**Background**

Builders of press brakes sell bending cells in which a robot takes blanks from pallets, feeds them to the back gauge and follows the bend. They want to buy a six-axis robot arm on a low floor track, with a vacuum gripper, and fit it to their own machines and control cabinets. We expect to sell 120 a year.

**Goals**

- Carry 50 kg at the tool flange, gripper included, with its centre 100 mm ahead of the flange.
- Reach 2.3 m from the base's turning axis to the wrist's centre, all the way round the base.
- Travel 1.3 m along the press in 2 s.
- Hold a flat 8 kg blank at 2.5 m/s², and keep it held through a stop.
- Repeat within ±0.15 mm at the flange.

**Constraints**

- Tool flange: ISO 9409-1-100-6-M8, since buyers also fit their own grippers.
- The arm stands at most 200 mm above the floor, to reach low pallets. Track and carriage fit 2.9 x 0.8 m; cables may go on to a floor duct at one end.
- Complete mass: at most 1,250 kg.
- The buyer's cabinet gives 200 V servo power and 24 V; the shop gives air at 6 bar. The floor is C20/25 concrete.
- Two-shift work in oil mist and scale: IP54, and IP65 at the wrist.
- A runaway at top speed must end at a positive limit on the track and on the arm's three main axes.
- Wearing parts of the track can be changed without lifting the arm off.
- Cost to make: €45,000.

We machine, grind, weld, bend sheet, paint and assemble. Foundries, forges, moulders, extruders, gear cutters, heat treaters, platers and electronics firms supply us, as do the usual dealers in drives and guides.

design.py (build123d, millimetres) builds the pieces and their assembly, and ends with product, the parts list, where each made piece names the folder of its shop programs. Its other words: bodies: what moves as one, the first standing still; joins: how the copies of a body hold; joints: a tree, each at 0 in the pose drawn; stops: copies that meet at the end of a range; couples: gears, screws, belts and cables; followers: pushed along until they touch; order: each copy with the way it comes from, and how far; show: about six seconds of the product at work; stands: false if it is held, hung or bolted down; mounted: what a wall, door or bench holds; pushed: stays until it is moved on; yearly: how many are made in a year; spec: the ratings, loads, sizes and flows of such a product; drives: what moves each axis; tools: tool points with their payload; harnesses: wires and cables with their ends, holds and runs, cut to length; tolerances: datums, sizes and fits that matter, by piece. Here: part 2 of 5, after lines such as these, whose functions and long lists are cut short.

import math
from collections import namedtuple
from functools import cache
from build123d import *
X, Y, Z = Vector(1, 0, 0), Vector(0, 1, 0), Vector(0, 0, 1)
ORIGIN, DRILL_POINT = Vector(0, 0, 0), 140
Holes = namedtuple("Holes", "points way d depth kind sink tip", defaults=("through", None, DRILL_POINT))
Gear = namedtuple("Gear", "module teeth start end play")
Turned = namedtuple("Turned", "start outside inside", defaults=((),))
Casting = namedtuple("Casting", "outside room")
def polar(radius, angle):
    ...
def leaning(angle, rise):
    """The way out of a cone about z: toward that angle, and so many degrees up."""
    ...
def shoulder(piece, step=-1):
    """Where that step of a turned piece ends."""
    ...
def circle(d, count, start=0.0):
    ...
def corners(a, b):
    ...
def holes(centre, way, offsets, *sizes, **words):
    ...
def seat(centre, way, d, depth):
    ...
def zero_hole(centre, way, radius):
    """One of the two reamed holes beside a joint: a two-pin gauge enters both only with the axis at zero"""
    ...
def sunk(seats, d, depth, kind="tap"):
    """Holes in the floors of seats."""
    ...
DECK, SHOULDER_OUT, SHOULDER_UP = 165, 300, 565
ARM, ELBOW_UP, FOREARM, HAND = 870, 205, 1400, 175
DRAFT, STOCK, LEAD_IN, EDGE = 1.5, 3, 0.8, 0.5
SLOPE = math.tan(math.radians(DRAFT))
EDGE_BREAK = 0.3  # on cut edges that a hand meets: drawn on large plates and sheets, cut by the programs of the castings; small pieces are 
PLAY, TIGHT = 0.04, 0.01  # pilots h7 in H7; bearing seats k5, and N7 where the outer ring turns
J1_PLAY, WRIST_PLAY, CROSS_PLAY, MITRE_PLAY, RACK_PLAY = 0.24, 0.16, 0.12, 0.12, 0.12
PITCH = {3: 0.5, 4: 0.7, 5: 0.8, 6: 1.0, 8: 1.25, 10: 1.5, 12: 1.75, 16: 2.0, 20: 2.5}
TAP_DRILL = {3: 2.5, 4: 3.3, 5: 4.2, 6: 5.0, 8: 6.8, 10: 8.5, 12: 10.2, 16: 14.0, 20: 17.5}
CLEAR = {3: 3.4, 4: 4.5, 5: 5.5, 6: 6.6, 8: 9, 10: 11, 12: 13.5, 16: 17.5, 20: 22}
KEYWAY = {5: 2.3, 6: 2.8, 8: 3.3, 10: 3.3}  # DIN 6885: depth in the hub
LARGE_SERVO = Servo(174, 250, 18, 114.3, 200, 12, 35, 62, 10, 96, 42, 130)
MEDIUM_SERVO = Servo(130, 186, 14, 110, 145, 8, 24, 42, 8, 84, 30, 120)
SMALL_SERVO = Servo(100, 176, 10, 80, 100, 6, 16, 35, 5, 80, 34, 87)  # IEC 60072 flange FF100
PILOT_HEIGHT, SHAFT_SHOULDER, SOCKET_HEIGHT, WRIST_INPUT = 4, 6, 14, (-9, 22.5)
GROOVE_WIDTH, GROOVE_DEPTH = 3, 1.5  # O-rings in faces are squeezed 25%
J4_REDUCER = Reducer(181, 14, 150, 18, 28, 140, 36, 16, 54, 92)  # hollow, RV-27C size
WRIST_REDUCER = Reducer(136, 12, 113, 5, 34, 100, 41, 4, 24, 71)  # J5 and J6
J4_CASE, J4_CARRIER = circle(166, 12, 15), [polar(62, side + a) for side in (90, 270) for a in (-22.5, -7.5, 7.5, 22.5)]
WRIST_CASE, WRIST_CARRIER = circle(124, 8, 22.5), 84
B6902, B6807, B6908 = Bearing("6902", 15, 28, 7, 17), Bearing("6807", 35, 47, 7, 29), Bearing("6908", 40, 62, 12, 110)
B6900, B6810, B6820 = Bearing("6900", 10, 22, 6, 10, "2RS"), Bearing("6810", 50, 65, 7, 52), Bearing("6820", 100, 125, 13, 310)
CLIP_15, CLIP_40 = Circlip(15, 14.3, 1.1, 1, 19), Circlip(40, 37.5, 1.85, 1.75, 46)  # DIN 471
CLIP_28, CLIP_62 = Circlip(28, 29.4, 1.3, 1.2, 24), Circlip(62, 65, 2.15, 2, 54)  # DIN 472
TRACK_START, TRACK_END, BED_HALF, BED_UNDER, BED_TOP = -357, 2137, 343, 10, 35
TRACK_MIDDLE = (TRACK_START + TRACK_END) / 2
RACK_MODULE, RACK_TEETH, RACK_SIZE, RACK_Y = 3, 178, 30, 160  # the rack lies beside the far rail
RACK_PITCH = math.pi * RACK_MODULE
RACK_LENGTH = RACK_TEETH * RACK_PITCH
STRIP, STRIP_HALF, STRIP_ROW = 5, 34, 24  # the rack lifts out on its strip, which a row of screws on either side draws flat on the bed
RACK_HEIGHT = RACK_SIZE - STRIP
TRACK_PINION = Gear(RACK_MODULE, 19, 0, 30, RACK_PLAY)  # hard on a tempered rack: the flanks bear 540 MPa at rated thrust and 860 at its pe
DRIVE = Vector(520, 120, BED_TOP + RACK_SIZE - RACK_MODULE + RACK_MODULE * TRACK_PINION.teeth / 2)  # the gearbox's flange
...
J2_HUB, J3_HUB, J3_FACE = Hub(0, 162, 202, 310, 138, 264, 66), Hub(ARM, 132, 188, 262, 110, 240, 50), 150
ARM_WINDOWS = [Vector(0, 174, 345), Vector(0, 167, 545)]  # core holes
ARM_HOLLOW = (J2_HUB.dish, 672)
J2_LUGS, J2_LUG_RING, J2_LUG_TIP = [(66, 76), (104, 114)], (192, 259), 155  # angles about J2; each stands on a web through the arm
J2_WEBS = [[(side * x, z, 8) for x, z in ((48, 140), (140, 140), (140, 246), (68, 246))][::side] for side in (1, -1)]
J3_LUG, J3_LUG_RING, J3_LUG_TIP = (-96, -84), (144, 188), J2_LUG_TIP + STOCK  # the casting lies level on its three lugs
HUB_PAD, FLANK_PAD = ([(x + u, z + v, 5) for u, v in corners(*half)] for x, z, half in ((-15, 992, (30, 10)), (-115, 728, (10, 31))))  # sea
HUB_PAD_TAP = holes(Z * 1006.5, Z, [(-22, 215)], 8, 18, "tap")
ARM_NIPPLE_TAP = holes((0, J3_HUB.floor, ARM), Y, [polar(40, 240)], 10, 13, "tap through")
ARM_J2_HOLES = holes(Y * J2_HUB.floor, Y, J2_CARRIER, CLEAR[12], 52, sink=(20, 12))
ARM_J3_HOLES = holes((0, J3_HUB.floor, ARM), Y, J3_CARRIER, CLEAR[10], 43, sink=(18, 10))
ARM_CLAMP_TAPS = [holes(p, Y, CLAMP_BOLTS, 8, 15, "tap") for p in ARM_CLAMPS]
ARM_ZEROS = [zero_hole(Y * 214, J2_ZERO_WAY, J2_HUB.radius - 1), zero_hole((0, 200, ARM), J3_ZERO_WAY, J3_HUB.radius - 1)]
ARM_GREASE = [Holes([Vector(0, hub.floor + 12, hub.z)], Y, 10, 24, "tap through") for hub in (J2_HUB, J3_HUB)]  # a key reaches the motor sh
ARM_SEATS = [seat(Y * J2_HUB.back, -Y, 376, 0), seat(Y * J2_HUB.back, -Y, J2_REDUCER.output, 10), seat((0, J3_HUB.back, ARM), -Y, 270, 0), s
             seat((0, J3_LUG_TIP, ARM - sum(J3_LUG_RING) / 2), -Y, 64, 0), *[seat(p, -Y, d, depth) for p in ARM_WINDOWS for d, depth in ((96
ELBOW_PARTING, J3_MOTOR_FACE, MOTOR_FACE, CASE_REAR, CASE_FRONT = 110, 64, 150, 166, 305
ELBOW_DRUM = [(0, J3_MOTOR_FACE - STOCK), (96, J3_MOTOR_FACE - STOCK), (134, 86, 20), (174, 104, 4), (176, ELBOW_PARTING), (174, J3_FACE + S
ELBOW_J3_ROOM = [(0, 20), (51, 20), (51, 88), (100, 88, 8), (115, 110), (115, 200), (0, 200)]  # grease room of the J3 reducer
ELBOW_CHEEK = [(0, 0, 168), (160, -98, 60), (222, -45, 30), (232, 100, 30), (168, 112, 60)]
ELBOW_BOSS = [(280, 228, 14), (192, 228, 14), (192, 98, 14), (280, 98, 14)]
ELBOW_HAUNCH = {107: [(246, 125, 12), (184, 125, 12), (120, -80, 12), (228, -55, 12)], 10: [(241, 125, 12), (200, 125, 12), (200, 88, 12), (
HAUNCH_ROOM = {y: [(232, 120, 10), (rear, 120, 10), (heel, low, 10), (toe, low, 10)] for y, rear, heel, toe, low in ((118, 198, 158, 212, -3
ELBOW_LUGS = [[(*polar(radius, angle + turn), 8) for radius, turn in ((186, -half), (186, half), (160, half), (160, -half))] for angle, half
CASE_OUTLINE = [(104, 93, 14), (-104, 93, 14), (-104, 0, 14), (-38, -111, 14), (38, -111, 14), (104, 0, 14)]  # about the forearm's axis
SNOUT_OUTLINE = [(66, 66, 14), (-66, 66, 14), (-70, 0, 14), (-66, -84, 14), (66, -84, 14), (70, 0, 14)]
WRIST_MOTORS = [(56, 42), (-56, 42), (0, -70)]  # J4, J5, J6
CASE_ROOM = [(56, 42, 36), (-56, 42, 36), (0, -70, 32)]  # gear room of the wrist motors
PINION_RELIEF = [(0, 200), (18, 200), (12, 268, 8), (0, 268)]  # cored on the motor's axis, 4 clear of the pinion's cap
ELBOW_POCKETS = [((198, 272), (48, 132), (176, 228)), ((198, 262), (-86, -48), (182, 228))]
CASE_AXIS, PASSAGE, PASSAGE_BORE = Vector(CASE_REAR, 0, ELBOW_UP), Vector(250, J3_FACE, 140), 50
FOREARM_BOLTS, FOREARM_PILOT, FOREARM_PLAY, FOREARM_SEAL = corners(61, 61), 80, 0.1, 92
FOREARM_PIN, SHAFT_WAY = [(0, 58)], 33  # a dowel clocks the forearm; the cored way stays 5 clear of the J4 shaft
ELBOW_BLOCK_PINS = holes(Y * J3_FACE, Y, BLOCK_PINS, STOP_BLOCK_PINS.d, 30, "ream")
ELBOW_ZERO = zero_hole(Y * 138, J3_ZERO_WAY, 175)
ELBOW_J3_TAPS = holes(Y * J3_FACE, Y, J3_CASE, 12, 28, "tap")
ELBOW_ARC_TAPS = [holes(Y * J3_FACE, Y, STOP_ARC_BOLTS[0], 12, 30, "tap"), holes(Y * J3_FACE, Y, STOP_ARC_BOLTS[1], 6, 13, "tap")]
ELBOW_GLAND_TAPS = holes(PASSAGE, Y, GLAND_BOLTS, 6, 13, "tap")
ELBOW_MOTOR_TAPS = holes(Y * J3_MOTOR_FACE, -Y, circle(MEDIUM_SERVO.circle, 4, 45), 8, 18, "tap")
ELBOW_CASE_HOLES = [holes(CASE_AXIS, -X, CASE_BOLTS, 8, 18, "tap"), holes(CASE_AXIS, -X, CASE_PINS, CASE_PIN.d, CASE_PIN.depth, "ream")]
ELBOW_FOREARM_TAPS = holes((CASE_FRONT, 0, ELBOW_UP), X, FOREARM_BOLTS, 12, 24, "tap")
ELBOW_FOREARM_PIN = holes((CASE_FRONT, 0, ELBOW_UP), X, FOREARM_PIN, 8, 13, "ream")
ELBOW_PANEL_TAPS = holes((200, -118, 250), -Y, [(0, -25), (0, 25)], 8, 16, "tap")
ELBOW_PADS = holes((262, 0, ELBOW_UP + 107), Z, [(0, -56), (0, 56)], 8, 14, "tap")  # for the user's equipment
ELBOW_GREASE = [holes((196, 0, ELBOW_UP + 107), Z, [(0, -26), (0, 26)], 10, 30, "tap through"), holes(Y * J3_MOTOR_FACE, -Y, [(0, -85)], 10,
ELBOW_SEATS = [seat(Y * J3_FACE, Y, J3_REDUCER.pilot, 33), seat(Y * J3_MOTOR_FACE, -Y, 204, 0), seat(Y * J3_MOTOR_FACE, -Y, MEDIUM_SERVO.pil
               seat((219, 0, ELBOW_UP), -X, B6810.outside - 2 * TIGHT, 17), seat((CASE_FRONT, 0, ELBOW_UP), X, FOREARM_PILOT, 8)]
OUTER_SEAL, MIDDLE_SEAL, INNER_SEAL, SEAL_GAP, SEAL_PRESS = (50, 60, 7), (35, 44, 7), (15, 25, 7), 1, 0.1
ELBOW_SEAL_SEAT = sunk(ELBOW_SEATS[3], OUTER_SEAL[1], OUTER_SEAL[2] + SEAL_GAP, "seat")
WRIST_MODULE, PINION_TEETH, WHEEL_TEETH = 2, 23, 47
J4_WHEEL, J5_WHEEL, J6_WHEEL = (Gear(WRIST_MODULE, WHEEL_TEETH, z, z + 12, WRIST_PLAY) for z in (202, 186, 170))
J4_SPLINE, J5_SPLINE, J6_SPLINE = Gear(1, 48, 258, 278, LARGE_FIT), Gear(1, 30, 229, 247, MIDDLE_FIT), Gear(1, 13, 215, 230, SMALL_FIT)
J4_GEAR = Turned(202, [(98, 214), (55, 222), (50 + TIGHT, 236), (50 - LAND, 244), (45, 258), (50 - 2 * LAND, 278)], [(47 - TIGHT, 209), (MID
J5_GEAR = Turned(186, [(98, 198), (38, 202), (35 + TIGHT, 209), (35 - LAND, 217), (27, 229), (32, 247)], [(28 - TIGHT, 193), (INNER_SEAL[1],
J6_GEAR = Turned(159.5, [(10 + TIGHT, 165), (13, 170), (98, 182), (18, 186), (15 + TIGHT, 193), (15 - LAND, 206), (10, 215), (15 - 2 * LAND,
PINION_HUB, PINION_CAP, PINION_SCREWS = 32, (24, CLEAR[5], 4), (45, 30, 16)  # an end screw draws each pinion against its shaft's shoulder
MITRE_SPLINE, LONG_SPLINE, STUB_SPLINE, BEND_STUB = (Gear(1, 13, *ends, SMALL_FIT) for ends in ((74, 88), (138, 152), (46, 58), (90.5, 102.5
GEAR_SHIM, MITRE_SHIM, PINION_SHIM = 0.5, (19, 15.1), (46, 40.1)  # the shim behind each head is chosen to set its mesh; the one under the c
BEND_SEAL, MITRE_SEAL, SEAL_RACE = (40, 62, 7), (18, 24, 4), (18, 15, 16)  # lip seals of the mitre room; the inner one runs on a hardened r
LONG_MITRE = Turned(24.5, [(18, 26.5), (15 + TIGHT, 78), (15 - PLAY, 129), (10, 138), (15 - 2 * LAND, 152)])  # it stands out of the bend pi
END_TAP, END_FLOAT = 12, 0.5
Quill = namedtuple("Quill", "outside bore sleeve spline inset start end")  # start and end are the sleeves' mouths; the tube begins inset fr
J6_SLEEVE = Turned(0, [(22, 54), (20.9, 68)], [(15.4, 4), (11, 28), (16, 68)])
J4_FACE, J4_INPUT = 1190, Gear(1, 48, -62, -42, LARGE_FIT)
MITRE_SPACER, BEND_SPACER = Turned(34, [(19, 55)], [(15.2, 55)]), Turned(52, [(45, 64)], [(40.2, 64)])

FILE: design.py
TAIL_SPACER = Turned(shoulder(LONG_MITRE, 1), [(19, 123)], [(15.2, 123)])
MITRE_BORE_CLIP, MITRE_SHAFT_CLIP = (CLIP_28, shoulder(MITRE_SPACER) - CLIP_28.width), (CLIP_15, shoulder(TAIL_SPACER) + GEAR_SHIM)  # each with the z where its groove starts
BEND_BORE_CLIP, BEND_SHAFT_CLIP = (CLIP_62, shoulder(BEND_SPACER) - CLIP_62.width), (CLIP_40, shoulder(BEND_SPACER) + B6908.width + GEAR_SHIM)
J6_OVERLAP = J6_SLEEVE.inside[0][1] - END_FLOAT  # the J6 tube floats between the shoulders that its sleeves' splines meet
J6_QUILL = Quill(25, 21, J6_SLEEVE, J6_SPLINE, shoulder(J6_SLEEVE, 0), shoulder(J6_GEAR, 5) - J6_OVERLAP, FOREARM - shoulder(LONG_MITRE, 2) + J6_OVERLAP)  # runs at 2,070 rpm, and would whirl at 3,600
CARTRIDGE = Turned(27, [(36, 36), (48.06, 52), (55, 64.8), (50 + TIGHT, 71.8)], [(28 - TIGHT, 62), (24, 71.8)])
IDLER_START, IDLER_SHIM = 75, (*MITRE_SHIM, CLIP_28.width)  # a circlip between its two bearings holds the idler both ways, and a shim parts their inner rings
IDLER_CLIP, IDLER_SEATS = (CLIP_28, IDLER_START + B6902.width), (IDLER_START, IDLER_START + B6902.width + IDLER_SHIM[2])
CROSS_OFFSET, CROSS_GEAR, IDLER = 86, Gear(2, 22, 76, 88.5, CROSS_PLAY), Gear(2, 21, IDLER_START, IDLER_SEATS[1] + B6902.width, CROSS_PLAY)
CROSS_GEAR_BLANK = Turned(62, [(20, 76), (48, 88.5)], [(15.6, MITRE_SPLINE.start), (11, 88.5)])
IDLER_BLANK, IDLER_PIN = Turned(IDLER.start, [(46, IDLER.end)], [(28 - TIGHT, IDLER.end)]), Turned(56, [(12.03, 72), (18, IDLER.start), (15 + TIGHT, IDLER.end)])
END_WASHER = (20, CLEAR[5], 2)

# ---- Forearm: z is the elbow's x
FOREARM_OUTSIDE = [(0, CASE_FRONT - 9), (43, CASE_FRONT - 9), (44, CASE_FRONT), (70, CASE_FRONT), (69, 380), (67, 1105, 30), (100, 1150, 24), (98, J4_FACE + STOCK), (0, J4_FACE + STOCK + 3)]
BELL_HUB, BELL_SEAL = 1165, (54, 72, 8)  # a bulkhead with a lip seal in its hub closes the grease room of the J4 reducer
FOREARM_ROOM = [(0, 230), (SHAFT_WAY, 230), (SHAFT_WAY, 322), (61, 340, 12), (59, 1082, 6), (SHAFT_WAY, 1104, 8), (SHAFT_WAY, BELL_HUB + STOCK), (42, BELL_HUB + STOCK),
                (42, 1108, 4), (58, 1095, 3), (59, 1110, 10), (71, 1150, 10), (71, 1260), (0, 1260)]
FOREARM_FLANGE, FOREARM_FLANGE_FRONT = [(*bolt, 13) for bolt in FOREARM_BOLTS], CASE_FRONT + 22
FOREARM_HOLES = holes(Z * FOREARM_FLANGE_FRONT, Z, FOREARM_BOLTS, CLEAR[12], FOREARM_FLANGE_FRONT - CASE_FRONT)
FOREARM_TAPS = holes(Z * J4_FACE, Z, J4_CASE, 6, 14, "tap")
FOREARM_SPOTS = holes(Z * FOREARM_FLANGE_FRONT, Z, circle(224, 4, 45), 80, 0, "face")  # a disc cutter faces the flange's corners for the washers
FOREARM_PIN_HOLE, FOREARM_ZERO = holes(Z * CASE_FRONT, -Z, FOREARM_PIN, 8, 12, "ream"), zero_hole(Z * (J4_FACE - 10), -Y, 99)
FOREARM_DRESS_TAPS = holes(Y * 80, Y, [(0, 486), (0, 868)], 8, 13, "tap")
FOREARM_PORTS = [Holes([Vector(*polar(radius, angle), z)], Vector(*polar(1, angle)), 10, 10, "tap through") for radius, angle, z in ((68.7, 60, 500), (68.4, 60, 610), (67.2, 30, 1060))]  # the dry tube is leak-tested and inspected through them
BELL_PORTS = [Holes([Vector(*polar(72, angle), 1110)], leaning(angle, -30), 10, 16, "tap through") for angle in (35, 215)]  # inlet and outlet of the J4 grease
BELL_LUG, BELL_LUG_TOP = [(x, 1138 + z, 12) for x, z in corners(13, 20)], 97
FOREARM_SEAT, BELL_SEAL_SEAT = seat(Z * J4_FACE, Z, J4_REDUCER.pilot, J4_FACE - BELL_HUB), seat(Z * BELL_HUB, Z, *BELL_SEAL[1:])

# ---- Wrist housing: from the wrist's centre, y along J5
WRIST_REAR, WRIST_NOSE, WRIST_SIDE, J5_FLANGE = J4_FACE + J4_REDUCER.face - FOREARM, 38, -52, 82
J5_OUTPUT = J5_FLANGE + WRIST_REDUCER.flange - WRIST_REDUCER.face
WRIST_DISC = [(0, WRIST_REAR - 10.5), (88, WRIST_REAR - 10.5), (88, -157, 5), (0, -152)]
WRIST_ROWS = [(-160, -85, 85, -44, 44), (-130, -82, 82, -42, 42), (-100, -62, 62, -39, 39), (-70, -50, 50, -38, 38), (-40, -48, 48, -38, 38), (-10, -48, 48, -38, 38)]  # x, limits in y, limits in z
WRIST_HUB = [(0, WRIST_SIDE - 5), (38, WRIST_SIDE - STOCK), (48, -40, 6), (48, 28, 6), (54, 36, 3), (54, J5_OUTPUT + 6), (0, J5_OUTPUT + 12)]
WRIST_ROOM = [(0, -230), (30, -230), (28.5, -140), (28.5, -42), (31, -34), (31, 90), (0, 90)]  # way of the J5 and J6 shafts
WRIST_CROSS_ROOM = [(0, -100), (21, -100), (21, -36), (35, -36, 6), (35, 24, 6), (30, 32), (30, 100), (0, 100)]  # room of the mitre gears
WRIST_J4_HOLES = holes(X * -154, X, J4_CARRIER, CLEAR[8], 20, sink=(17, 4))
WRIST_J5_TAPS = holes(Y * J5_OUTPUT, Y, circle(WRIST_CARRIER, 6, 90), 8, 16, "tap")
WRIST_GREASE = [Holes([way * 48], way, 10, 14, "tap through") for way in (Z, -Z)]  # inlet and outlet of the mitre room
WRIST_ZEROS = [zero_hole(X * -168, -Z, 88), zero_hole(Y * -26, Z, 48)]
WRIST_SEATS = [seat(X * (WRIST_REAR - 5), -X, J4_REDUCER.output, 5), seat(X * WRIST_NOSE, X, 68, 76), seat(X * -38, X, B6908.outside - 2 * TIGHT, 38),
               seat(Y * (J5_OUTPUT + 3), Y, WRIST_REDUCER.output, 3), seat(Y * J5_OUTPUT, Y, B6810.outside + 2 * TIGHT, 30), seat(Y * WRIST_SIDE, -Y, 48, 17)]
BEND_SEAL_WAY = seat(X * WRIST_REAR, -X, BEND_SEAL[1] + 3, 85)
BEND_SEAL_SEAT = sunk(BEND_SEAL_WAY, BEND_SEAL[1], BEND_SEAL[2] + SEAL_GAP, "seat")
WRIST_SPARE_TAPS = holes(Z * -39, -Z, [(-93, -24), (-113, -46)], 6, 9, "tap")  # for a clip of the user's hoses

# ---- Swing body: x along J6
J6_FACE, GEAR_SIDE, GEAR_FLOOR, FORK_GAP = 122, -98, -72, (-55, 59)
SWING_NOSE = [(0, 58), (12, 58), (33, 73, 10), (69, 105, 4), (69, J6_FACE + 2 * STOCK), (0, J6_FACE + 2 * STOCK)]
REDUCER_LOBE, GEAR_LOBE = [(0, 0, 88), (78, 0, 43)], [(0, 0, 70), (78, 0, 43)]  # flat cheeks under bolted covers
GEAR_POCKET = [(0, 0, 42), (CROSS_OFFSET, 0, 29)]  # room of the J6 spur gears
GEAR_SEAL, REDUCER_COVER_SEAL = [(u, v, r + 2.8) for u, v, r in GEAR_POCKET], 146
RETAINER, RETAINER_BORES, RETAINER_BOLTS = 2, (60, 19, 30), [(CROSS_OFFSET / 2, side * 29.5) for side in (-1, 1)]  # keeps both cartridges in
SWING_RETAINER_TAPS = holes(Y * GEAR_FLOOR, -Y, RETAINER_BOLTS, 5, 12, "tap")
REDUCER_COVER_BOLTS, GEAR_COVER_BOLTS = circle(158, 6, 30), [polar(54, a) for a in (85, 132.5, 180, 227.5, 275)] + [(56, 43), (56, -43)]
J5_SEAL, J5_SEAL_Z = (55, 63, 5), 58  # lip seal on the cartridge, open toward the gears
SWING_J5_TAPS = holes(Y * J5_FLANGE, Y, WRIST_CASE, 6, 15, "tap")
SWING_J6_TAPS = holes(X * J6_FACE, X, WRIST_CASE, 6, 14, "tap")
SWING_GREASE, SWING_GREASE_WAYS = ([Holes([X * 111 + way * 69], way, *sizes) for way in (Z, -Z)] for sizes in ((10, 8, "tap"), (6, 45)))  # inlet and outlet of the outer mitres and the J6 reducer
J6_ZERO_ANGLE = 45
SWING_ZEROS = [zero_hole(Y * -76, Z, GEAR_LOBE[0][2]), zero_hole(X * 112, Z.rotate(Axis.X, -J6_ZERO_ANGLE), 69)]
SWING_COVER_TAPS = [holes(Y * J5_FLANGE, Y, REDUCER_COVER_BOLTS[1:5], 5, J5_FLANGE - FORK_GAP[1], "tap through"), holes(Y * J5_FLANGE, Y, REDUCER_COVER_BOLTS[::5], 5, 12, "tap"),
                    holes(Y * GEAR_SIDE, -Y, GEAR_COVER_BOLTS, 5, 12, "tap")]
SWING_PIN_HOLE = Holes([Vector(CROSS_OFFSET / 2, GEAR_FLOOR, 0)], -Y, 12, 17, "ream")
SWING_SEATS = [seat(Y * J5_FLANGE, Y, WRIST_REDUCER.pilot, 25), seat(Y * GEAR_FLOOR, -Y, B6810.outside - 2 * TIGHT, 8), seat(Y * (GEAR_FLOOR + 8), -Y, J5_SEAL[1], 6), seat(Y * -J5_SEAL_Z, -Y, 57, 6),
               seat((CROSS_OFFSET, GEAR_FLOOR, 0), -Y, 56, 20), seat((CROSS_OFFSET, WRIST_SIDE, 0), -Y, 48, 52), seat(X * J6_FACE, X, WRIST_REDUCER.pilot, 6), seat(X * (J6_FACE - 6), X, 52, 36)]
REDUCER_COVER = [(70, 0), (88, 0), (88, 20, 6), (66, 38, 20), (0, 38), (0, 32), (54, 32), (70, 20)]
REDUCER_COVER_HOLES = holes(Z * 34, Z, REDUCER_COVER_BOLTS, CLEAR[5], 34, sink=(10, 18))
GEAR_COVER, GEAR_COVER_EDGE = 20, 10
GEAR_COVER_HOLES = holes(Z * GEAR_COVER, Z, GEAR_COVER_BOLTS, CLEAR[5], GEAR_COVER, sink=(10, 14))
COVER_GREASE = [holes(Z * top, Z, [(x, 0) for x in xs], 10, depth, "tap through") for top, depth, xs in ((38, 6, (-26, 26)), (GEAR_COVER, GEAR_COVER, (0, CROSS_OFFSET)))]  # an inlet and an outlet each

# ---- Tool flange, ISO 9409-1-100-6-M8; z = 0 is the tool face
FLANGE, FLANGE_TURN = HAND - J6_FACE - WRIST_REDUCER.face, -15
TOOL_BOLTS, TOOL_PIN = circle(100, 6), [polar(50, 30)]
TOOL_FLANGE = Turned(-FLANGE - 4, [(125, 0)], [(WRIST_REDUCER.output, -FLANGE), (30, -6), (63, 0)])
FLANGE_HOLES = [holes(ORIGIN, Z, circle(WRIST_CARRIER, 6, 30 + FLANGE_TURN), CLEAR[8], FLANGE, sink=(14, 8.5)), holes(ORIGIN, Z, TOOL_BOLTS, 8, FLANGE + 4, "tap through"), holes(ORIGIN, Z, TOOL_PIN, SMALL_PIN.d, SMALL_PIN.depth, "ream")]
FLANGE_ZERO = zero_hole(Z * -6, -X.rotate(Axis.Z, -J6_ZERO_ANGLE), TOOL_FLANGE.outside[0][0] / 2)

# ---- Vacuum gripper: z from the tool face, cups toward -y
ADAPTER, BEAM, BEAM_Y, BEAM_LENGTH, SLOT = 16, 40, -84, 500, (8, 4, 20, 12)  # slot 8 profile: mouth, lip, width, depth
ADAPTER_OUTLINE = [(0, 0, 62.5), (-16, BEAM_Y - 7, 10), (16, BEAM_Y - 7, 10)]
TAIL_BACK = Vector(0, BEAM_Y, 3)  # the adapter's tail is set back and its bolt sunk, so that they pass the wrist housing with J5 at either end
BEAM_BOLTS = corners(14.5, 14.5)[:2]  # the corners of the profile toward the flange
ADAPTER_HOLES = [holes(Z * ADAPTER, Z, TOOL_BOLTS, CLEAR[8], ADAPTER), Holes([TAIL_BACK], -Z, CLEAR[8], ADAPTER - TAIL_BACK.Z, sink=(15, 5.5)), holes(TAIL_BACK, -Z, BEAM_BOLTS, CLEAR[5], ADAPTER - TAIL_BACK.Z),
                 holes(ORIGIN, -Z, TOOL_PIN, SMALL_PIN.d, 9, "ream")]
BEAM_TAPS = [Holes([ORIGIN], -Z, 8, 28, "tap"), holes(ORIGIN, -Z, BEAM_BOLTS, 5, 15, "tap")]
BAR, BAR_ZS, CUP_X, CUP_DROP = (124, 40, 8), (215, 370, 490), 42, 64
BAR_BOLTS, STEM_TOP = [(0, -10), (0, 10)], 26
SLOT_NUT_TAPS, HOLDER_NUT_TAP = holes(ORIGIN, Z, BAR_BOLTS, 6, 7, "tap through"), Holes([ORIGIN], Z, 8, 7, "tap through")
EJECTOR, EJECTOR_Z, POST_Z, POST_HEIGHT = (64, 44, 110), 100, 230, 90


# ======== Features that many pieces share

def at(origin, way=Z, across=None):
    """A place whose z points along way."""
    return Location(Plane(origin, z_dir=way) if across is None else Plane(origin, across, way))


def places(pattern, lift=0.0):
    """Where the screws of a pattern bear: lift above each mouth, or on the floor of its counterbore."""
    return [at(p + pattern.way * (lift - (pattern.sink[1] if pattern.sink else 0)), pattern.way) for p in pattern.points]


def outline(points):
    """A face through corners (u, v), rounded where a corner is (u, v, radius)."""
    with BuildSketch() as sketch:
        Polygon(*[p[:2] for p in points], align=None)
        for p in points:
            if len(p) == 3:
                fillet(sketch.vertices().sort_by_distance(p[:2])[0], p[2])
    return sketch.sketch.face()


def band(circles, inset=0.0):
    """The face inside a band drawn round circles (u, v, radius)."""
    ring = [(Vector(u, v), r - inset) for u, v, r in circles]
    normals = [math.degrees(math.atan2((b - a).Y, (b - a).X) - math.acos((r - s) / (b - a).length)) for (a, r), (b, s) in zip(ring, ring[1:] + ring[:1])]
    with BuildSketch() as sketch:
        with BuildLine():
            for k, ((a, r), (b, s)) in enumerate(zip(ring, ring[1:] + ring[:1])):
                CenterArc(a, r, normals[k - 1], (normals[k] - normals[k - 1]) % 360)
                Line(a + Vector(*polar(r, normals[k])), b + Vector(*polar(s, normals[k])))
        make_face()
    return sketch.sketch.face()


def side_view(y):
    """The sketch plane at that y, with u along x and v along z."""
    return Plane.XZ.offset(-y)


def spin(profile, centre=ORIGIN, way=Z, mode=Mode.ADD):
    """Revolves a profile (radius, height) about the line through centre along way."""
    revolve(at(centre, way) * (Plane.XZ * outline(profile)), Axis(centre, way), mode=mode)


def rod(d, start, end, centre=ORIGIN, way=Z, mode=Mode.ADD):
    with Locations(at(Vector(centre) + way * ((start + end) / 2), way)):
        Cylinder(d / 2, abs(end - start), mode=mode)


def block(xs, ys, zs, radius=0.0, along=None):
    """A box between limits, with all edges rounded or only those along one axis."""
    with BuildPart() as box:
        with Locations(Vector(sum(xs), sum(ys), sum(zs)) / 2):
            Box(*[b - a for a, b in (xs, ys, zs)])
        if radius:
            fillet(box.edges().filter_by(along) if along else box.edges(), radius)
    return box.part


def pad(face, way, height, edge=0.0):
    """A cast pad: the face drawn along way with draft, its far edge rounded."""
    with BuildPart() as drawn:
        extrude(face if face.normal_at().dot(way) > 0 else -face, height, taper=DRAFT)
        if edge:
            fillet(drawn.faces().sort_by(Axis(ORIGIN, way))[-1].edges(), edge)
    return drawn.part


def boss(centre, way, d, height):
    """A round cast boss with its face at centre, widening toward its root."""
    spin([(0, 0), (d / 2, 0), (d / 2 + height * 0.06, -height), (0, -height)], centre, way)


def drafted(near, far, height=100):
    """The section of a cast wall that is thickest on the parting, v = 0."""
    lean = SLOPE * height
    return outline([(near, 0), (near + lean, -height), (far - lean, -height), (far, 0), (far - lean, height), (near + lean, height)])


def hole_profile(h):
    """Half the section of a hole; a blind one ends in its drill's point."""
    r, above = h.d / 2, 2 * STOCK + 2
    point = lambda d, depth: [(d / 2, -depth), (0, -depth - d / 2 / math.tan(math.radians(h.tip / 2)))]
    if h.kind == "face":
        return [(0, above), (r, above), (r, 0), (0, 0)]
    if h.kind == "countersunk":
        return [(0, 0), (h.sink[0] / 2, 0), (r, r - h.sink[0] / 2), (r, -h.depth), (0, -h.depth)]
    if h.kind == "seat":
        return [(0, 0), (r + LEAD_IN, 0), (r, -LEAD_IN), (r, -h.depth), (0, -h.depth)]
    mouth = [(0, above), (h.sink[0] / 2, above), (h.sink[0] / 2, -h.sink[1]), (r, -h.sink[1])] if h.sink else [(0, 0), (r, 0)]
    if h.kind == "tap":
        return mouth + [(r, -h.depth), (TAP_DRILL[h.d] / 2, -h.depth)] + point(TAP_DRILL[h.d], h.depth + 2 * PITCH[h.d])
    return mouth + (point(h.d, h.depth + 0.6) if h.kind == "ream" else [(r, -h.depth), (0, -h.depth)])


def drill(*patterns):
    cutters = []
    for h in patterns:
        with BuildPart(mode=Mode.PRIVATE) as cutter:
            spin(hole_profile(h))
        cutters += [at(p, h.way) * cutter.part for p in h.points]
    if cutters:
        add(cutters, mode=Mode.SUBTRACT)


def groove(inner, outer, start, end, way=Z):
    spin([(inner / 2, start), (outer / 2, start), (outer / 2, end), (inner / 2, end)], way=way, mode=Mode.SUBTRACT)


def face_groove(d, z):
    """The groove of an O-ring in a face, from z upward."""
    groove(d - GROOVE_WIDTH, d + GROOVE_WIDTH, z, z + GROOVE_DEPTH)


def motor_grooves(m, *seats):
    """The same round each seat of a motor."""
    near, far = (m.seal - GROOVE_WIDTH) / 2, (m.seal + GROOVE_WIDTH) / 2
    for h in seats:
        for p in h.points:
            spin([(near, -GROOVE_DEPTH), (far, -GROOVE_DEPTH), (far, 0), (near, 0)], p, h.way, Mode.SUBTRACT)


def band_groove(circles, z):
    """The same along a band."""
    extrude(Pos(0, 0, z) * (band(circles, -GROOVE_WIDTH / 2) - band(circles, GROOVE_WIDTH / 2)), GROOVE_DEPTH, Z, mode=Mode.SUBTRACT)


def clip_groove(clip, z, way=Z):
    groove(clip.groove, clip.rim, z, z + clip.width, way)


def stepped(start, steps, side):
    """The line of turned steps, outside (side 1) or inside (-1), with each standing edge chamfered."""
    points, ends = [], [start] + [z for _, z in steps]
    for k, (d, _) in enumerate(steps):
        for z, other, way in ((ends[k], k - 1, 1), (ends[k + 1], k + 1, -1)):
            stands = not 0 <= other < len(steps) or side * (d - steps[other][0]) > 2 * EDGE + 0.5
            points += [(d / 2 - side * EDGE, z), (d / 2, z + way * EDGE)][::way] if stands else [(d / 2, z)]
    return points


def turned_profile(piece):
    bore = stepped(piece.start, piece.inside, -1) or [(0, piece.start), (0, piece.outside[-1][1])]
    return stepped(piece.start, piece.outside, 1) + bore[::-1]


def half_tooth(module, teeth, radius, backlash):
    """Half the angle that an involute tooth of 20 degrees fills at a radius."""
    involute = lambda angle: math.tan(angle) - angle
    pressure, pitch = math.radians(20), module * teeth / 2
    return math.degrees((math.pi * module / 2 - backlash) / (2 * pitch) + involute(pressure) - involute(math.acos(min(1, pitch * math.cos(pressure) / radius))))


def thinning(gear):
    """What comes off each tooth."""
    return gear.play / 2


def cut_teeth(gear):
    """Cuts the gaps of a spur gear or spline; a tooth stands on +x."""
    pitch = gear.module * gear.teeth / 2
    root, tip = pitch - 1.25 * gear.module, pitch + 1.05 * gear.module
    foot = max(root, pitch * math.cos(math.radians(20)))
    flank = lambda r, side: polar(r, side * (180 / gear.teeth - half_tooth(gear.module, gear.teeth, r, thinning(gear))))
    with BuildSketch(mode=Mode.PRIVATE) as gap:
        with BuildLine():
            for side in (-1, 1):
                ThreePointArc(flank(foot, side), flank(0.55 * foot + 0.45 * tip, side), flank(tip, side))
            Polyline(*dict.fromkeys([flank(foot, -1), flank(root, -1), flank(root, 1), flank(foot, 1)]))
            Polyline(flank(tip, -1), (tip + gear.module, 0), flank(tip, 1))
        make_face()
    cutter = extrude(Pos(0, 0, gear.start) * gap.sketch, gear.end - gear.start, Z, mode=Mode.PRIVATE)
    with PolarLocations(0, gear.teeth, 180 / gear.teeth):
        add(cutter, mode=Mode.SUBTRACT)


def spline_bore(gear):
    """The corners of the broached bore that takes a spline."""
    radii = [gear.module * (gear.teeth / 2 + k) for k in ((-1.1, -0.4, -0.2, 0.05, 0.35, 0.75, 1.15) if gear.teeth < 20 else (-1.1, -0.6, -0.1, 0.5, 1.15))]
    return [polar(r, 360 * k / gear.teeth + side * half_tooth(gear.module, gear.teeth, r, -thinning(gear))) for k in range(gear.teeth) for side in (-1, 1) for r in radii[::-side]]


def broach(gear, start, end):
    extrude(Pos(0, 0, start) * outline(spline_bore(gear)), end - start, Z, mode=Mode.SUBTRACT)


def key_top(shaft, key):
    return shaft / 2 + KEYWAY[key]


def keyway(shaft, key, start, end):
    add(block((0, key_top(shaft, key)), (-key / 2, key / 2), (start, end)), mode=Mode.SUBTRACT)


def flowing(rows, plane, parting, fullness, wall=0.0):
    """A smooth body through rows (station, two limits across, two limits in height). Its sections are full ellipses that lean in from the parting."""
    sections = []
    for station, left, right, low, high in rows:
        middle, half, halves = (left + right) / 2, (right - left) / 2 - wall, []
        for rise in (high - wall - parting, low + wall - parting):
            lean = 2 * SLOPE * abs(rise)
            poles = [(half, 0), (half - lean * fullness, rise * fullness), (half - lean, rise), (half * fullness, rise), (0, rise)]
            poles += [(-u, v) for u, v in poles[-2::-1]]
            halves.append(Edge.make_bezier(*[plane.from_local_coords((station, middle + u, parting + v)) for u, v in poles]))
        sections.append(Wire(halves))
    return Solid.make_loft(sections)


def fold(sheet, start, end):
    """Bent sheet between two x; the inner radius is one and a half thicknesses."""
    half, line = sheet.thickness / 2, [Vector(*c) for c in sheet.corners]
    ways = [(b - a).normalized() for a, b in zip(line, line[1:])]
    sides = []
    for side in (1, -1):
        points = []
        for p, a, b in zip(line, ways[:1] + ways, ways + ways[-1:]):
            q, turn = p + Z.cross(a + b) * (side * half / (1 + a.dot(b))), a.cross(b).Z
            points.append((q.X, q.Y, sheet.thickness * (1.5 if turn * side > 0 else 2.5)) if turn else (q.X, q.Y))
        sides += points[::side]
    extrude(Plane.YZ.offset(start) * outline(sides), end - start, X)


def deburred(bent, sheet):
    """Bent sheet with its outline broken on both sides."""
    with BuildPart() as piece:
        add(bent)
        sides = [face for face in piece.faces() if 2 * face.area / face.outer_wire().length > sheet.thickness]
        borders = [edge for face in sides for edge in face.outer_wire().edges()]
        chamfer([edge for edge in borders if borders.count(edge) == 1], EDGE_BREAK)
    return piece.part


# ======== Castings

@cache
def base_casting():
    """Column on four feet, with the well of the J1 reducer on top and the connector box behind."""
    parting = Plane.XY.offset(BASE_PARTING)
    with BuildPart() as outside:
        add([pad(parting * band(BASE_FOOT), Z, FOOT_TOP - BASE_PARTING, 5), pad(parting * band(BASE_FOOT), -Z, BASE_PARTING + STOCK)])
        mirror(about=Plane.XZ)
        mirror(about=Plane.YZ)
        spin(BASE_COLUMN)
        add(pad(parting * band(BASE_NECK), Z, BOX_TOP - 10 - BASE_PARTING, 6))
        spin(BASE_WELL, mode=Mode.SUBTRACT)
        add(pad(parting * band(BASE_BOX), Z, BOX_TOP - BASE_PARTING, 4))
        lever_pad = band([(*c, 20) for c in corners((LEVER_PAD_XS[1] - LEVER_PAD_XS[0]) / 2 - 20, LEVER_PAD_HALF - 20)])
        add(pad(Pos(sum(LEVER_PAD_XS) / 2, 0, BOX_TOP - 12) * lever_pad, Z, LEVER_PAD + STOCK - BOX_TOP + 12))
        split(bisect_by=Plane.YZ.offset(BOX_REAR), keep=Keep.BOTTOM)
    with BuildPart() as room:
        add(pad(parting * band(BOX_ROOM), Z, BOX_TOP - BOX_WALL - BASE_PARTING))
        split(bisect_by=parting.offset(BOX_WALL))
        spin(BASE_ROOM)
        add([block(*pocket, 8) for pocket in BASE_POCKETS])
        add([block(*roof, 6) for roof in LEVER_ROOFS], mode=Mode.SUBTRACT)
    return Casting(outside.part, room.part)

def make_base():
    with BuildPart() as base:
        add(base_casting().outside)
        add(base_casting().room, mode=Mode.SUBTRACT)
        split(bisect_by=Plane.XY)
        add(block(LEVER_PAD_XS, (-LEVER_PAD_HALF, LEVER_PAD_HALF), (LEVER_PAD, J1_FLANGE)), mode=Mode.SUBTRACT)
        drill(*BASE_SEATS, *BASE_LEVER_SEATS, BASE_FOOT_HOLES, BASE_PIN_HOLES, BASE_CARRIER_HOLES, BASE_SLEEVE_TAPS, BASE_PLATE_TAPS, BASE_AIR_HOLES, BASE_DRAIN[0])
        drill(*BASE_LEVER_TAPS, BASE_PORT, BASE_CLAMP_TAP, BASE_EARTH_TAP, BASE_DRAIN[1], BASE_ZERO, BASE_FOOT_TAPS, BASE_KNOCK_OUTS)
    return base.part


@cache
def turret_casting():
    """Disc over the J1 gears, with the J1 motor's pad and the cheek that carries the J2 reducer."""
    with BuildPart() as outside:
        spin(TURRET_DISC)
        cheek = side_view(TURRET_PARTING) * band(TURRET_CHEEK)
        add([pad(cheek, Y, J2_FACE - 8 - TURRET_PARTING, 10), pad(cheek, -Y, 6, 4)])
        spin(TURRET_RING, SHOULDER, Y)
        boss(SHOULDER + Y * (J2_MOTOR_FACE - STOCK), -Y, 252, 12)
        for p in TURRET_STOP_SEATS.points:
            boss(p + Y * STOCK, Y, STOP_BOSS, J2_FACE + STOCK - TURRET_PARTING)
        boss(TURRET_BRANCH_TAP.points[0], Z, 26, 12)
        add(pad(side_view(TURRET_WALL_Y[0]) * band(TURRET_WALL), Y, TURRET_WALL_Y[1] - TURRET_WALL_Y[0]))
        motor_pad = [(z, Pos(J1_MOTOR.X, J1_MOTOR.Y) * band([(*c, 16) for c in corners(half, half)])) for z, half in ((318, 38), (364, 78), (J1_MOTOR.Z + STOCK, 78))]
        loft([Pos(0, 0, z) * face for z, face in motor_pad], ruled=True)
        add(block((-72, 6), (-247, -230), (366, 392), 6, Axis.Y))
        add(block((SHELF_PAD.X - 40, SHELF_PAD.X + 40), (160, SHELF_PAD.Y + STOCK), (322, 356), 8, Axis.Y))
        add(Rot(0, 0, HOLDER_ANGLE) * block((170, HOLDER_BOSS), (-18, 18), (J1_FLANGE + 1, 393), 8, Axis.X))
        add(block((180, J1_PIN.X + 30), (-32, 32), (J1_FLANGE - STOCK, 345), 22, Axis.Z))
    with BuildPart() as room:
        spin(TURRET_GEAR_ROOM)
        spin([(0, -72), (42, -72, 4), (42, 40), (0, 40)], J1_MOTOR)
        spin(TURRET_J2_ROOM, SHOULDER, Y)
        add([pad(side_view(28) * band(pocket), Y, depth, 8) for pocket, depth in TURRET_POCKETS])
        rod(40, -130, 0, TURRET_STOP_SEATS.points[0], Y, Mode.SUBTRACT)
    return Casting(outside.part, room.part)


def make_turret():
    with BuildPart() as turret:
        add(turret_casting().outside)
        add(turret_casting().room, mode=Mode.SUBTRACT)
        split(bisect_by=Plane.XY.offset(J1_FLANGE))
        drill(seat(SHOULDER + Y * J2_FACE, Y, 380, 0), Holes(TURRET_STOP_SEATS.points, Y, STOP_BOSS + 6, 0, "face"))
        add(block((-100, 100), (-250, -52), (J1_MOTOR.Z, J1_MOTOR.Z + 8)), mode=Mode.SUBTRACT)
        split(bisect_by=side_view(SHELF_PAD.Y))
        split(bisect_by=side_view(TURRET_GUARD_TAPS.points[0].Y), keep=Keep.BOTTOM)
        drill(*TURRET_UNDER_SEATS, TURRET_MOTOR_SEAT, *TURRET_J2_SEATS, TURRET_PIN_SEAT, TURRET_STOP_SEATS, *TURRET_ZEROS)
        drill(TURRET_CASE_TAPS, TURRET_PIN_TAP, TURRET_J1_MOTOR_TAPS, TURRET_J2_TAPS, TURRET_STOP_TAPS, TURRET_SHELF_TAPS)
        drill(TURRET_J2_MOTOR_TAPS, TURRET_GUARD_TAPS, TURRET_HOLDER_TAPS, TURRET_BRANCH_TAP, TURRET_SPARE_TAP, *TURRET_GREASE)
        motor_grooves(LARGE_SERVO, TURRET_MOTOR_SEAT, TURRET_J2_SEATS[2])
    return turret.part


def hub_dish(hub):
    """The hollow in a hub's outer face, between its rim, three ribs and the grease boss."""
    with BuildPart() as dish:
        spin([(0, hub.floor), (hub.dish - 4, hub.floor, 5), (hub.dish, hub.face - 3), (hub.dish + 5, hub.face + 2), (0, hub.face + 2)], Z * hub.z, Y)
        spin([(0, hub.floor + 12), (20, hub.floor + 12, 3), (25, hub.floor - 1), (0, hub.floor - 1)], Z * hub.z, Y, Mode.SUBTRACT)
        for angle in (90, 210, 330):
            u, v = polar(1, angle)
            extrude(at((0, hub.floor, hub.z), Vector(u, 0, v), Y) * outline([(-1, -9), (9, -5, 2), (9, 5, 2), (-1, 9)]), hub.radius, Vector(u, 0, v), mode=Mode.SUBTRACT)
    return dish.part


def lug_outline(radii, span):
    """A stop lug: its sides point to the axis."""
    return outline([(*polar(radius, angle), 4) for radius, angles in zip(radii, (span[::-1], span)) for angle in angles])


@cache
def lower_arm_casting():
    """A bowed hollow beam between two dished hubs, with the lugs of both stops on its inner face."""
    along, parting = Plane(ORIGIN, Z, Y), side_view(ARM_PARTING)
    clamp_bosses = [p for taps in ARM_CLAMP_TAPS for p in taps.points]
    with BuildPart() as outside:
        add(flowing(ARM_ROWS, along, ARM_PARTING, 0.85))
        for hub in (J2_HUB, J3_HUB):
            spin([(0, hub.back - STOCK), (hub.radius - 2, hub.back - STOCK), (hub.radius, ARM_PARTING + 0.5), (hub.radius - 3, hub.face, 8), (0, hub.face)], Z * hub.z, Y)
            add(hub_dish(hub), mode=Mode.SUBTRACT)
        for p in clamp_bosses:
            boss(p + Y * STOCK, Y, 22, 32)
        for p in ARM_WINDOWS:
            boss(p - Y * STOCK, -Y, 88, 30)
        add([pad(parting * lug_outline(J2_LUG_RING, span), -Y, ARM_PARTING - J2_LUG_TIP) for span in J2_LUGS])
        add(pad(side_view(J3_HUB.back + 6) * Pos(0, ARM) * lug_outline(J3_LUG_RING, J3_LUG), -Y, J3_HUB.back + 6 + STOCK - J3_LUG_TIP))
        for outline, inward in ((HUB_PAD, 42), (FLANK_PAD, 26)):
            add([pad(parting * band(outline), -Y, inward, 3), pad(parting * band(outline), Y, 8, 3)])
    with BuildPart() as room:
        add(flowing(ARM_ROWS, along, ARM_PARTING, 0.85, ARM_WALL))
        add(block((-200, 200), (100, 400), ARM_HOLLOW), mode=Mode.INTERSECT)
        for web in J2_WEBS:
            extrude(parting * band(web), ARM_PARTING - J2_LUG_TIP, Y, both=True, mode=Mode.SUBTRACT)
        spin([(0, 180), (196, 180), (196, J2_HUB.back + 14), (J2_HUB.radius, J2_HUB.back + 20), (J2_HUB.radius, 320), (0, 320)], way=Y, mode=Mode.SUBTRACT)
        for p in clamp_bosses:
            rod(22, -26, 0, p, Y, Mode.SUBTRACT)
        for p in ARM_WINDOWS:
            boss(p - Y * 45, -Y, 54, 75)
        for hub in (J2_HUB, J3_HUB):
            spin([(0, hub.floor - 12), (hub.room + 1, hub.floor - 12, 8), (hub.room - 1, hub.back - 30), (0, hub.back - 30)], Z * hub.z, Y)
    return Casting(outside.part, room.part)


def make_lower_arm():
    with BuildPart() as arm:
        add(lower_arm_casting().outside)
        add(lower_arm_casting().room, mode=Mode.SUBTRACT)
        drill(*ARM_SEATS, *ARM_ZEROS, *[Holes(taps.points, Y, 26, 0, "face") for taps in ARM_CLAMP_TAPS])
        drill(ARM_J2_HOLES, ARM_J3_HOLES, *ARM_CLAMP_TAPS, HUB_PAD_TAP, ARM_NIPPLE_TAP, *ARM_GREASE)
    return arm.part


@cache
def elbow_casting():
    """Drum of the J3 reducer, joined by a cheek to the gear case of the wrist motors."""
    across = lambda x: Plane((x, 0, ELBOW_UP), Y, X)
    parting = side_view(ELBOW_PARTING)
    with BuildPart() as outside:
        loft([across(CASE_REAR - STOCK) * band(CASE_OUTLINE), across(236) * band(CASE_OUTLINE), across(CASE_FRONT + STOCK) * band(SNOUT_OUTLINE)], ruled=True)
        add(pad(side_view(40) * band(ELBOW_BOSS), Y, J3_FACE + STOCK - 40))
        add([pad(parting * band(ELBOW_CHEEK), Y, 34, 10), pad(parting * band(ELBOW_CHEEK), -Y, 5, 3)])
        spin(ELBOW_DRUM, way=Y)
        loft([side_view(y) * band(section) for y, section in ELBOW_HAUNCH.items()], ruled=True)
        add([pad(parting * band(lug), Y, 37, 3) for lug in ELBOW_LUGS])
        add([pad(Pos(p - Z * 26) * band([(*c, 8) for c in corners(9, 16)]), Z, 26, 3) for p in ELBOW_PADS.points])
    with BuildPart() as room:
        add(pad(across(120) * band(CASE_ROOM, -2), X, 99, 4))
        spin([(0, 120), (56, 120), (54, 219, 3), (27, 219), (27, 247), (SHAFT_WAY, 249), (SHAFT_WAY, 350), (0, 350)], Z * ELBOW_UP, X)
        for u, v in WRIST_MOTORS[:2]:
            spin(PINION_RELIEF, (0, u, ELBOW_UP + v), X)
        spin([(0, -150), (30, -150), (30, -100), (PASSAGE_BORE / 2, -72, 30), (PASSAGE_BORE / 2, 200), (0, 200)], (PASSAGE.X, 0, PASSAGE.Z), Y)
        add([block(*pocket, 10) for pocket in ELBOW_POCKETS])
        loft([side_view(y) * band(section) for y, section in HAUNCH_ROOM.items()], ruled=True)
        spin(ELBOW_J3_ROOM, way=Y)
    return Casting(outside.part, room.part)


def make_elbow_housing():
    with BuildPart() as elbow:
        add(elbow_casting().outside)
        add(elbow_casting().room, mode=Mode.SUBTRACT)
        split(bisect_by=side_view(J3_FACE))
        split(bisect_by=Plane.YZ.offset(CASE_FRONT), keep=Keep.BOTTOM)
        extrude(Plane(CASE_AXIS, Y, X) * band(CASE_OUTLINE, -1), 2 * STOCK, -X, mode=Mode.SUBTRACT)
        drill(*ELBOW_SEATS, ELBOW_J3_TAPS, *ELBOW_ARC_TAPS, ELBOW_GLAND_TAPS, ELBOW_MOTOR_TAPS, *ELBOW_CASE_HOLES, ELBOW_FOREARM_TAPS, ELBOW_PANEL_TAPS, *ELBOW_GREASE)
        drill(ELBOW_BLOCK_PINS, ELBOW_FOREARM_PIN, ELBOW_ZERO, ELBOW_PADS, ELBOW_SEAL_SEAT)
        motor_grooves(MEDIUM_SERVO, ELBOW_SEATS[2])
    return elbow.part


@cache
def forearm_casting():
    """A slim tube from a square flange to the bell of the J4 reducer."""
    with BuildPart() as outside:
        extrude(Pos(0, 0, FOREARM_FLANGE_FRONT + STOCK) * band(FOREARM_FLANGE), FOREARM_HOLES.depth + 2 * STOCK, -Z)
        spin(FOREARM_OUTSIDE)
        for p in FOREARM_DRESS_TAPS.points:
            boss(p, Y, 26, 20)
        add(pad(side_view(55) * band(BELL_LUG), Y, BELL_LUG_TOP - 55, 8))
    with BuildPart() as room:
        spin(FOREARM_ROOM)
    return Casting(outside.part, room.part)


def make_forearm():
    with BuildPart() as forearm:
        add(forearm_casting().outside)
        add(forearm_casting().room, mode=Mode.SUBTRACT)
        pilot = (FOREARM_PILOT - FOREARM_PLAY) / 2
        spin([(0, CASE_FRONT - 6), (pilot - LEAD_IN, CASE_FRONT - 6), (pilot, CASE_FRONT - 6 + LEAD_IN), (pilot, CASE_FRONT), (120, CASE_FRONT), (120, J4_FACE), (0, J4_FACE)], mode=Mode.INTERSECT)
        face_groove(FOREARM_SEAL, CASE_FRONT)
        drill(FOREARM_SEAT, FOREARM_SPOTS, FOREARM_HOLES, FOREARM_TAPS, FOREARM_DRESS_TAPS, FOREARM_PIN_HOLE, FOREARM_ZERO, *FOREARM_PORTS)
        drill(BELL_SEAL_SEAT, *BELL_PORTS)
    return forearm.part


@cache
def wrist_casting():
    """Flange, flat neck and the cross hub of J5."""
    with BuildPart() as outside:
        add(flowing(WRIST_ROWS, Plane.XY, 0, 0.7))
        spin(WRIST_DISC, way=X)
        for side in (-1, 1):
            split(bisect_by=Plane(X * WRIST_DISC[0][1], z_dir=X - Z * side * SLOPE))
        spin(WRIST_HUB, way=Y)
        spin([(0, 0), (39, 0), (37, WRIST_NOSE + STOCK), (0, WRIST_NOSE + STOCK + 1)], way=X)
    with BuildPart() as room:
        spin(WRIST_ROOM, way=X)
        spin(WRIST_CROSS_ROOM, way=Y)
    return Casting(outside.part, room.part)


def make_wrist_housing():
    with BuildPart() as wrist:
        add(wrist_casting().outside)
        add(wrist_casting().room, mode=Mode.SUBTRACT)
        add(block((WRIST_REAR - 5, 100), (-100, 100), (-100, 100)), mode=Mode.INTERSECT)
        drill(seat(Y * (J5_OUTPUT + 3), Y, 114, 0), seat(Y * WRIST_SIDE, -Y, 90, 0))
        rod(76, WRIST_NOSE, 60, way=X, mode=Mode.SUBTRACT)
        drill(*WRIST_SEATS, WRIST_J4_HOLES, WRIST_J5_TAPS, *WRIST_GREASE, *WRIST_ZEROS)
        drill(BEND_SEAL_WAY, BEND_SEAL_SEAT, WRIST_SPARE_TAPS)
        clip_groove(*BEND_BORE_CLIP, -X)
    return wrist.part


@cache
def swing_casting():
    """A fork: one cheek for the J5 reducer, one for the J6 gears, and the nose for the J6 reducer. It is parted through both axes."""
    with BuildPart() as outside:
        extrude(side_view(FORK_GAP[1]) * band(REDUCER_LOBE), J5_FLANGE + 2 * STOCK - FORK_GAP[1], Y)
        extrude(side_view(FORK_GAP[0]) * band(GEAR_LOBE), FORK_GAP[0] - GEAR_SIDE + 2 * STOCK, -Y)
        fillet(outside.edges().filter_by_position(Axis.Y, FORK_GAP[0] - 1, FORK_GAP[1] + 1), 10)
        extrude([Plane.YZ * drafted(*ys) for ys in ((GEAR_SIDE - 5, FORK_GAP[0] - 0.1), (FORK_GAP[1] + 0.1, J5_FLANGE + 5))], 150, X, both=True, mode=Mode.INTERSECT)
        spin(SWING_NOSE, way=X)
        for side in (-1, 1):
            split(bisect_by=Plane(X * (J6_FACE + 5), z_dir=-X - Z * side * SLOPE))
        extrude(side_view(FORK_GAP[0] - 12) * band([(87, 0, 31), (100, -24, 8), (100, 24, 8)]), FORK_GAP[1] - FORK_GAP[0] + 24, Y)
    with BuildPart() as room:
        rod(WRIST_REDUCER.pilot - 2 * STOCK, FORK_GAP[1] - 1, 120, way=Y)
        rod(42, GEAR_SIDE - 35, -STOCK, X * CROSS_OFFSET, Y)
        rod(46, CROSS_OFFSET - STOCK, J6_FACE + 35, way=X)
        spin([(0, GEAR_SIDE - 35), (38, GEAR_SIDE - 35), (38, GEAR_FLOOR - STOCK), (27, GEAR_FLOOR - STOCK), (27, FORK_GAP[1]), (0, FORK_GAP[1])], way=Y)
    return Casting(outside.part, room.part)


def make_swing_body():
    with BuildPart() as swing:
        add(swing_casting().outside)
        add(swing_casting().room, mode=Mode.SUBTRACT)
        add(block((-100, J6_FACE), (GEAR_SIDE, J5_FLANGE), (-100, 100)), mode=Mode.INTERSECT)
        extrude(side_view(GEAR_FLOOR) * band(GEAR_POCKET), GEAR_FLOOR - GEAR_SIDE, -Y, mode=Mode.SUBTRACT)
        drill(*SWING_SEATS, SWING_J5_TAPS, SWING_J6_TAPS, *SWING_COVER_TAPS, SWING_RETAINER_TAPS, SWING_PIN_HOLE)
        drill(*SWING_GREASE, *SWING_ZEROS)
        drill(*SWING_GREASE_WAYS)
    return swing.part


# ======== Track and carriage

def make_track_bed():
    with BuildPart() as bed:
        add(block((TRACK_START, TRACK_END), (-BED_HALF, BED_HALF), (BED_UNDER, BED_TOP)))
        chamfer(bed.edges(), EDGE_BREAK)
        drill(BED_RAIL_TAPS, BED_FOOT_TAPS, BED_ANCHORS, BED_RACK_HOLES, BED_STRIP_TAPS, BED_STOP_TAPS, BED_LIFT_TAPS, BED_EARTH_TAP, *BED_COVER_TAPS)
        drill(BED_RAIL_PINS, BED_RACK_PIN, BED_ZERO, BED_DOG_TAPS)
    return bed.part

def bent_track_cover():
    with BuildPart() as cover:
        fold(TRACK_COVER, TRACK_START, TRACK_END)
        with BuildSketch(side_view(-BED_HALF)):
            with Locations((TRACK_MIDDLE, COVER_SCREW_Z)):
                Circle(CLEAR[6] / 2)
            with Locations(*[(x, COVER_SCREW_Z) for x in COVER_XS if x != TRACK_MIDDLE]):
                SlotOverall(COVER_SLOT, CLEAR[6])
        extrude(amount=TRACK_COVER.thickness, mode=Mode.SUBTRACT)
    return cover.part


def make_track_cover():
    return deburred(bent_track_cover(), TRACK_COVER)


def make_cover_end():
    (outer, low), (_, eave), (inner, top) = TRACK_COVER.corners
    half = TRACK_COVER.thickness / 2
    with BuildPart() as end:
        extrude(outline([(outer - half, low), (inner, low), (inner, top + half), (outer - half, eave + 0.7 * half, 5 * half)]), COVER_END, Z)
    return end.part


def make_rack():
    flank, depth = math.tan(math.radians(20)), 2.25 * RACK_MODULE
    mouth = RACK_PITCH / 4 + RACK_PLAY / 4 + RACK_MODULE * flank
    with BuildPart() as rack:
        Box(RACK_LENGTH - 0.2, RACK_SIZE, RACK_HEIGHT, align=(Align.CENTER, Align.CENTER, Align.MIN))
        gap = extrude(Plane.XZ * outline([(mouth, 0), (-mouth, 0), (depth * flank - mouth, -depth), (mouth - depth * flank, -depth)]), RACK_SIZE, both=True, mode=Mode.PRIVATE)
        with Locations(Z * RACK_HEIGHT), GridLocations(RACK_PITCH, 0, RACK_TEETH + 1, 1):
            add(gap, mode=Mode.SUBTRACT)
        drill(RACK_TAPS, RACK_PIN)
    return rack.part


def make_rack_strip():
    with BuildPart() as strip:
        add(block((-RACK_LENGTH / 2, RACK_LENGTH / 2), (-STRIP_HALF, STRIP_HALF), (0, STRIP), 4, Axis.Z))
        chamfer(strip.edges().group_by(Axis.Z)[-1], EDGE_BREAK)
        drill(Holes(RACK_TAPS.points, -Z, CLEAR[8], STRIP), STRIP_HOLES, STRIP_PIN)
    return strip.part


def make_end_stop():
    with BuildPart() as stop:
        Box(*STOP_SIZE, align=(Align.CENTER, Align.CENTER, Align.MIN))
        drill(STOP_HOLES)
    return stop.part


def make_switch_dog():
    with BuildPart() as dog:
        with BuildSketch():
            RectangleRounded(*DOG[:2], 3)
        extrude(amount=DOG[2])
        drill(DOG_HOLES)
    return dog.part


def make_riser():
    (length, width, height), (lip, drop) = RISER, RISER_LIP
    with BuildPart() as riser:
        section = [(width / 2, 0), (width / 2, height), (-width / 2 - lip, height), (-width / 2 - lip, -drop), (-width / 2, -drop), (-width / 2, 0)]
        extrude(Plane.YZ * outline(section), length / 2, both=True)
        drill(RISER_HOLES, RISER_PINS)
    return riser.part


def make_carriage_plate():
    with BuildPart() as plate:
        extrude(Pos(0, 0, DECK) * outline(CARRIAGE_OUTLINE), CARRIAGE, -Z)
        chamfer(plate.faces().filter_by(Plane.XY).edges(), EDGE_BREAK)
        add(block(*GEARBOX_RELIEF, 10, Axis.Z), mode=Mode.SUBTRACT)
        drill(*CARRIAGE_HOLES)
    return plate.part


def make_drive_bracket():
    with BuildPart() as bracket:
        extrude(side_view(DRIVE.Y) * outline(BRACKET_OUTLINE), BRACKET, Y)
        drill(BRACKET_BORE, *BRACKET_HOLES)
    return bracket.part


def make_side_bracket():
    with BuildPart() as bracket:
        extrude(side_view(SIDE_Y) * outline(SIDE_OUTLINE), BRACKET, Y)
        drill(HANGER_TAPS[1], STRIKER_TAPS[1])
    return bracket.part


def slotted_shim(xs):
    """It slides in from the side, round the loosened screws at xs."""
    with BuildPart() as shim:
        with BuildSketch():
            with Locations(X * (xs[0] + xs[-1]) / 2):
                RectangleRounded(xs[-1] - xs[0] + 2 * SHIM_END, BRACKET, 3)
            with Locations(*[(x, -BRACKET / 2) for x in xs]):
                SlotCenterToCenter(BRACKET, CLEAR[10], 90, mode=Mode.SUBTRACT)
        extrude(amount=SHIM)
    return shim.part


def make_bracket_shim():
    return slotted_shim(DRIVE_XS)


def make_side_shim():
    return slotted_shim([x - SIDE_XS[1] for x in SIDE_XS])


def make_pinion_guard():
    """A hood that straddles the rack, from the pinion's axis on the bracket's face."""
    (half, depth), wall, low = PINION_ROOM, PINION_GUARD_WALL, BRACKET_LOW - DRIVE.Z
    x, z = PINION_GUARD_BOLTS[1]
    with BuildPart() as guard:
        add(block((-half - wall, half + wall), (0, depth + wall), (low, half + wall), 6 + wall, Axis.Y))
        add(block((-x - 9, x + 9), (0, PINION_GUARD_EAR), (z - 9, z + 7), 6, Axis.Y))
        add(block((-half, half), (0, depth), (low + wall, half), 6, Axis.Y), mode=Mode.SUBTRACT)
        add(block((-x, x), (0, GEARBOX_SHOULDER - BRACKET + RACK_SIZE + 3), (low, BED_TOP + RACK_SIZE + 3 - DRIVE.Z)), mode=Mode.SUBTRACT)
        drill(holes(ORIGIN, -Y, PINION_GUARD_BOLTS, CLEAR[5], PINION_GUARD_EAR))
    return guard.part


def make_front_striker():
    with BuildPart() as striker:
        add(block(*FRONT_STRIKER))
        drill(*FRONT_STRIKER_HOLES)
    return striker.part


def make_rear_striker():
    with BuildPart() as striker:
        extrude(Plane.YZ * outline(REAR_STRIKER), STRIKER, X)
        drill(*REAR_STRIKER_HOLES)
    return striker.part


def make_tow_arm():
    with BuildPart() as arm:
        extrude(Pos(0, 0, TOW_HOLDER.Z) * outline(TOW_ARM_OUTLINE), TOW_ARM, -Z)
        drill(Holes(REAR_STRIKER_HOLES[2].points, -Z, CLEAR[8], TOW_ARM), TOW_ARM_TAPS)
    return arm.part


# ======== Gears, shafts and other turned pieces

def turned(blank, teeth=(), bores=(), key=None):
    """A turned blank with its teeth, keyway (shaft, key) and holes."""
    with BuildPart() as piece:
        spin(turned_profile(blank))
        for gear in teeth:
            cut_teeth(gear)
        if key:
            keyway(*key, blank.start, shoulder(blank))
        drill(*bores)
    return piece.part


def make_track_pinion():
    return turned(TRACK_PINION_BLANK, [TRACK_PINION], key=(GEARBOX_SHAFT, GEARBOX_KEY))


def make_pinion_washer():
    return ring(*PINION_WASHER)


def make_j1_pinion():
    return turned(J1_PINION_BLANK, [J1_PINION], key=(LARGE_SERVO.shaft, LARGE_SERVO.key))


def make_j1_pinion_cap():
    with BuildPart() as cap:
        rod(J1_CAP[0], 0, J1_CAP[1])
        drill(J1_CAP_HOLE)
    return cap.part


def make_j1_wheel():
    return turned(J1_WHEEL_BLANK, [J1_WHEEL], [J1_WHEEL_HOLES])


def make_cable_sleeve():
    return turned(CABLE_SLEEVE, bores=SLEEVE_HOLES)


def make_lever_pivot():
    return turned(LEVER_PIVOT)


def make_lever_post():
    return turned(LEVER_POST)


def make_stop_bush():
    return turned(STOP_BUSH)


def make_stop_post():
    return turned(STOP_POST)


def wrist_pinion_sizes(wheel):
    """Blank and teeth of the pinion that reaches from its motor to that wheel."""
    teeth = Gear(WRIST_MODULE, PINION_TEETH, wheel.start - MOTOR_FACE - 1, wheel.end - MOTOR_FACE + 1, wheel.play)
    end = max(teeth.end, SMALL_SERVO.reach + 1)
    steps = [(PINION_HUB, teeth.start), (WRIST_MODULE * (PINION_TEETH + 2), teeth.end)] + [(PINION_HUB, end)] * (end > teeth.end)
    return Turned(SHAFT_SHOULDER, steps, [(SMALL_SERVO.shaft, end)]), teeth


def wrist_pinion(wheel):
    blank, teeth = wrist_pinion_sizes(wheel)
    return turned(blank, [teeth], key=(SMALL_SERVO.shaft, SMALL_SERVO.key))


def make_j4_pinion():
    return wrist_pinion(J4_WHEEL)


def make_j5_pinion():
    return wrist_pinion(J5_WHEEL)


def make_j6_pinion():
    return wrist_pinion(J6_WHEEL)


def make_pinion_cap():
    return ring(*PINION_CAP)


def make_j4_gear():
    return turned(J4_GEAR, [J4_WHEEL, J4_SPLINE])


def make_j5_gear():
    return turned(J5_GEAR, [J5_WHEEL, J5_SPLINE])
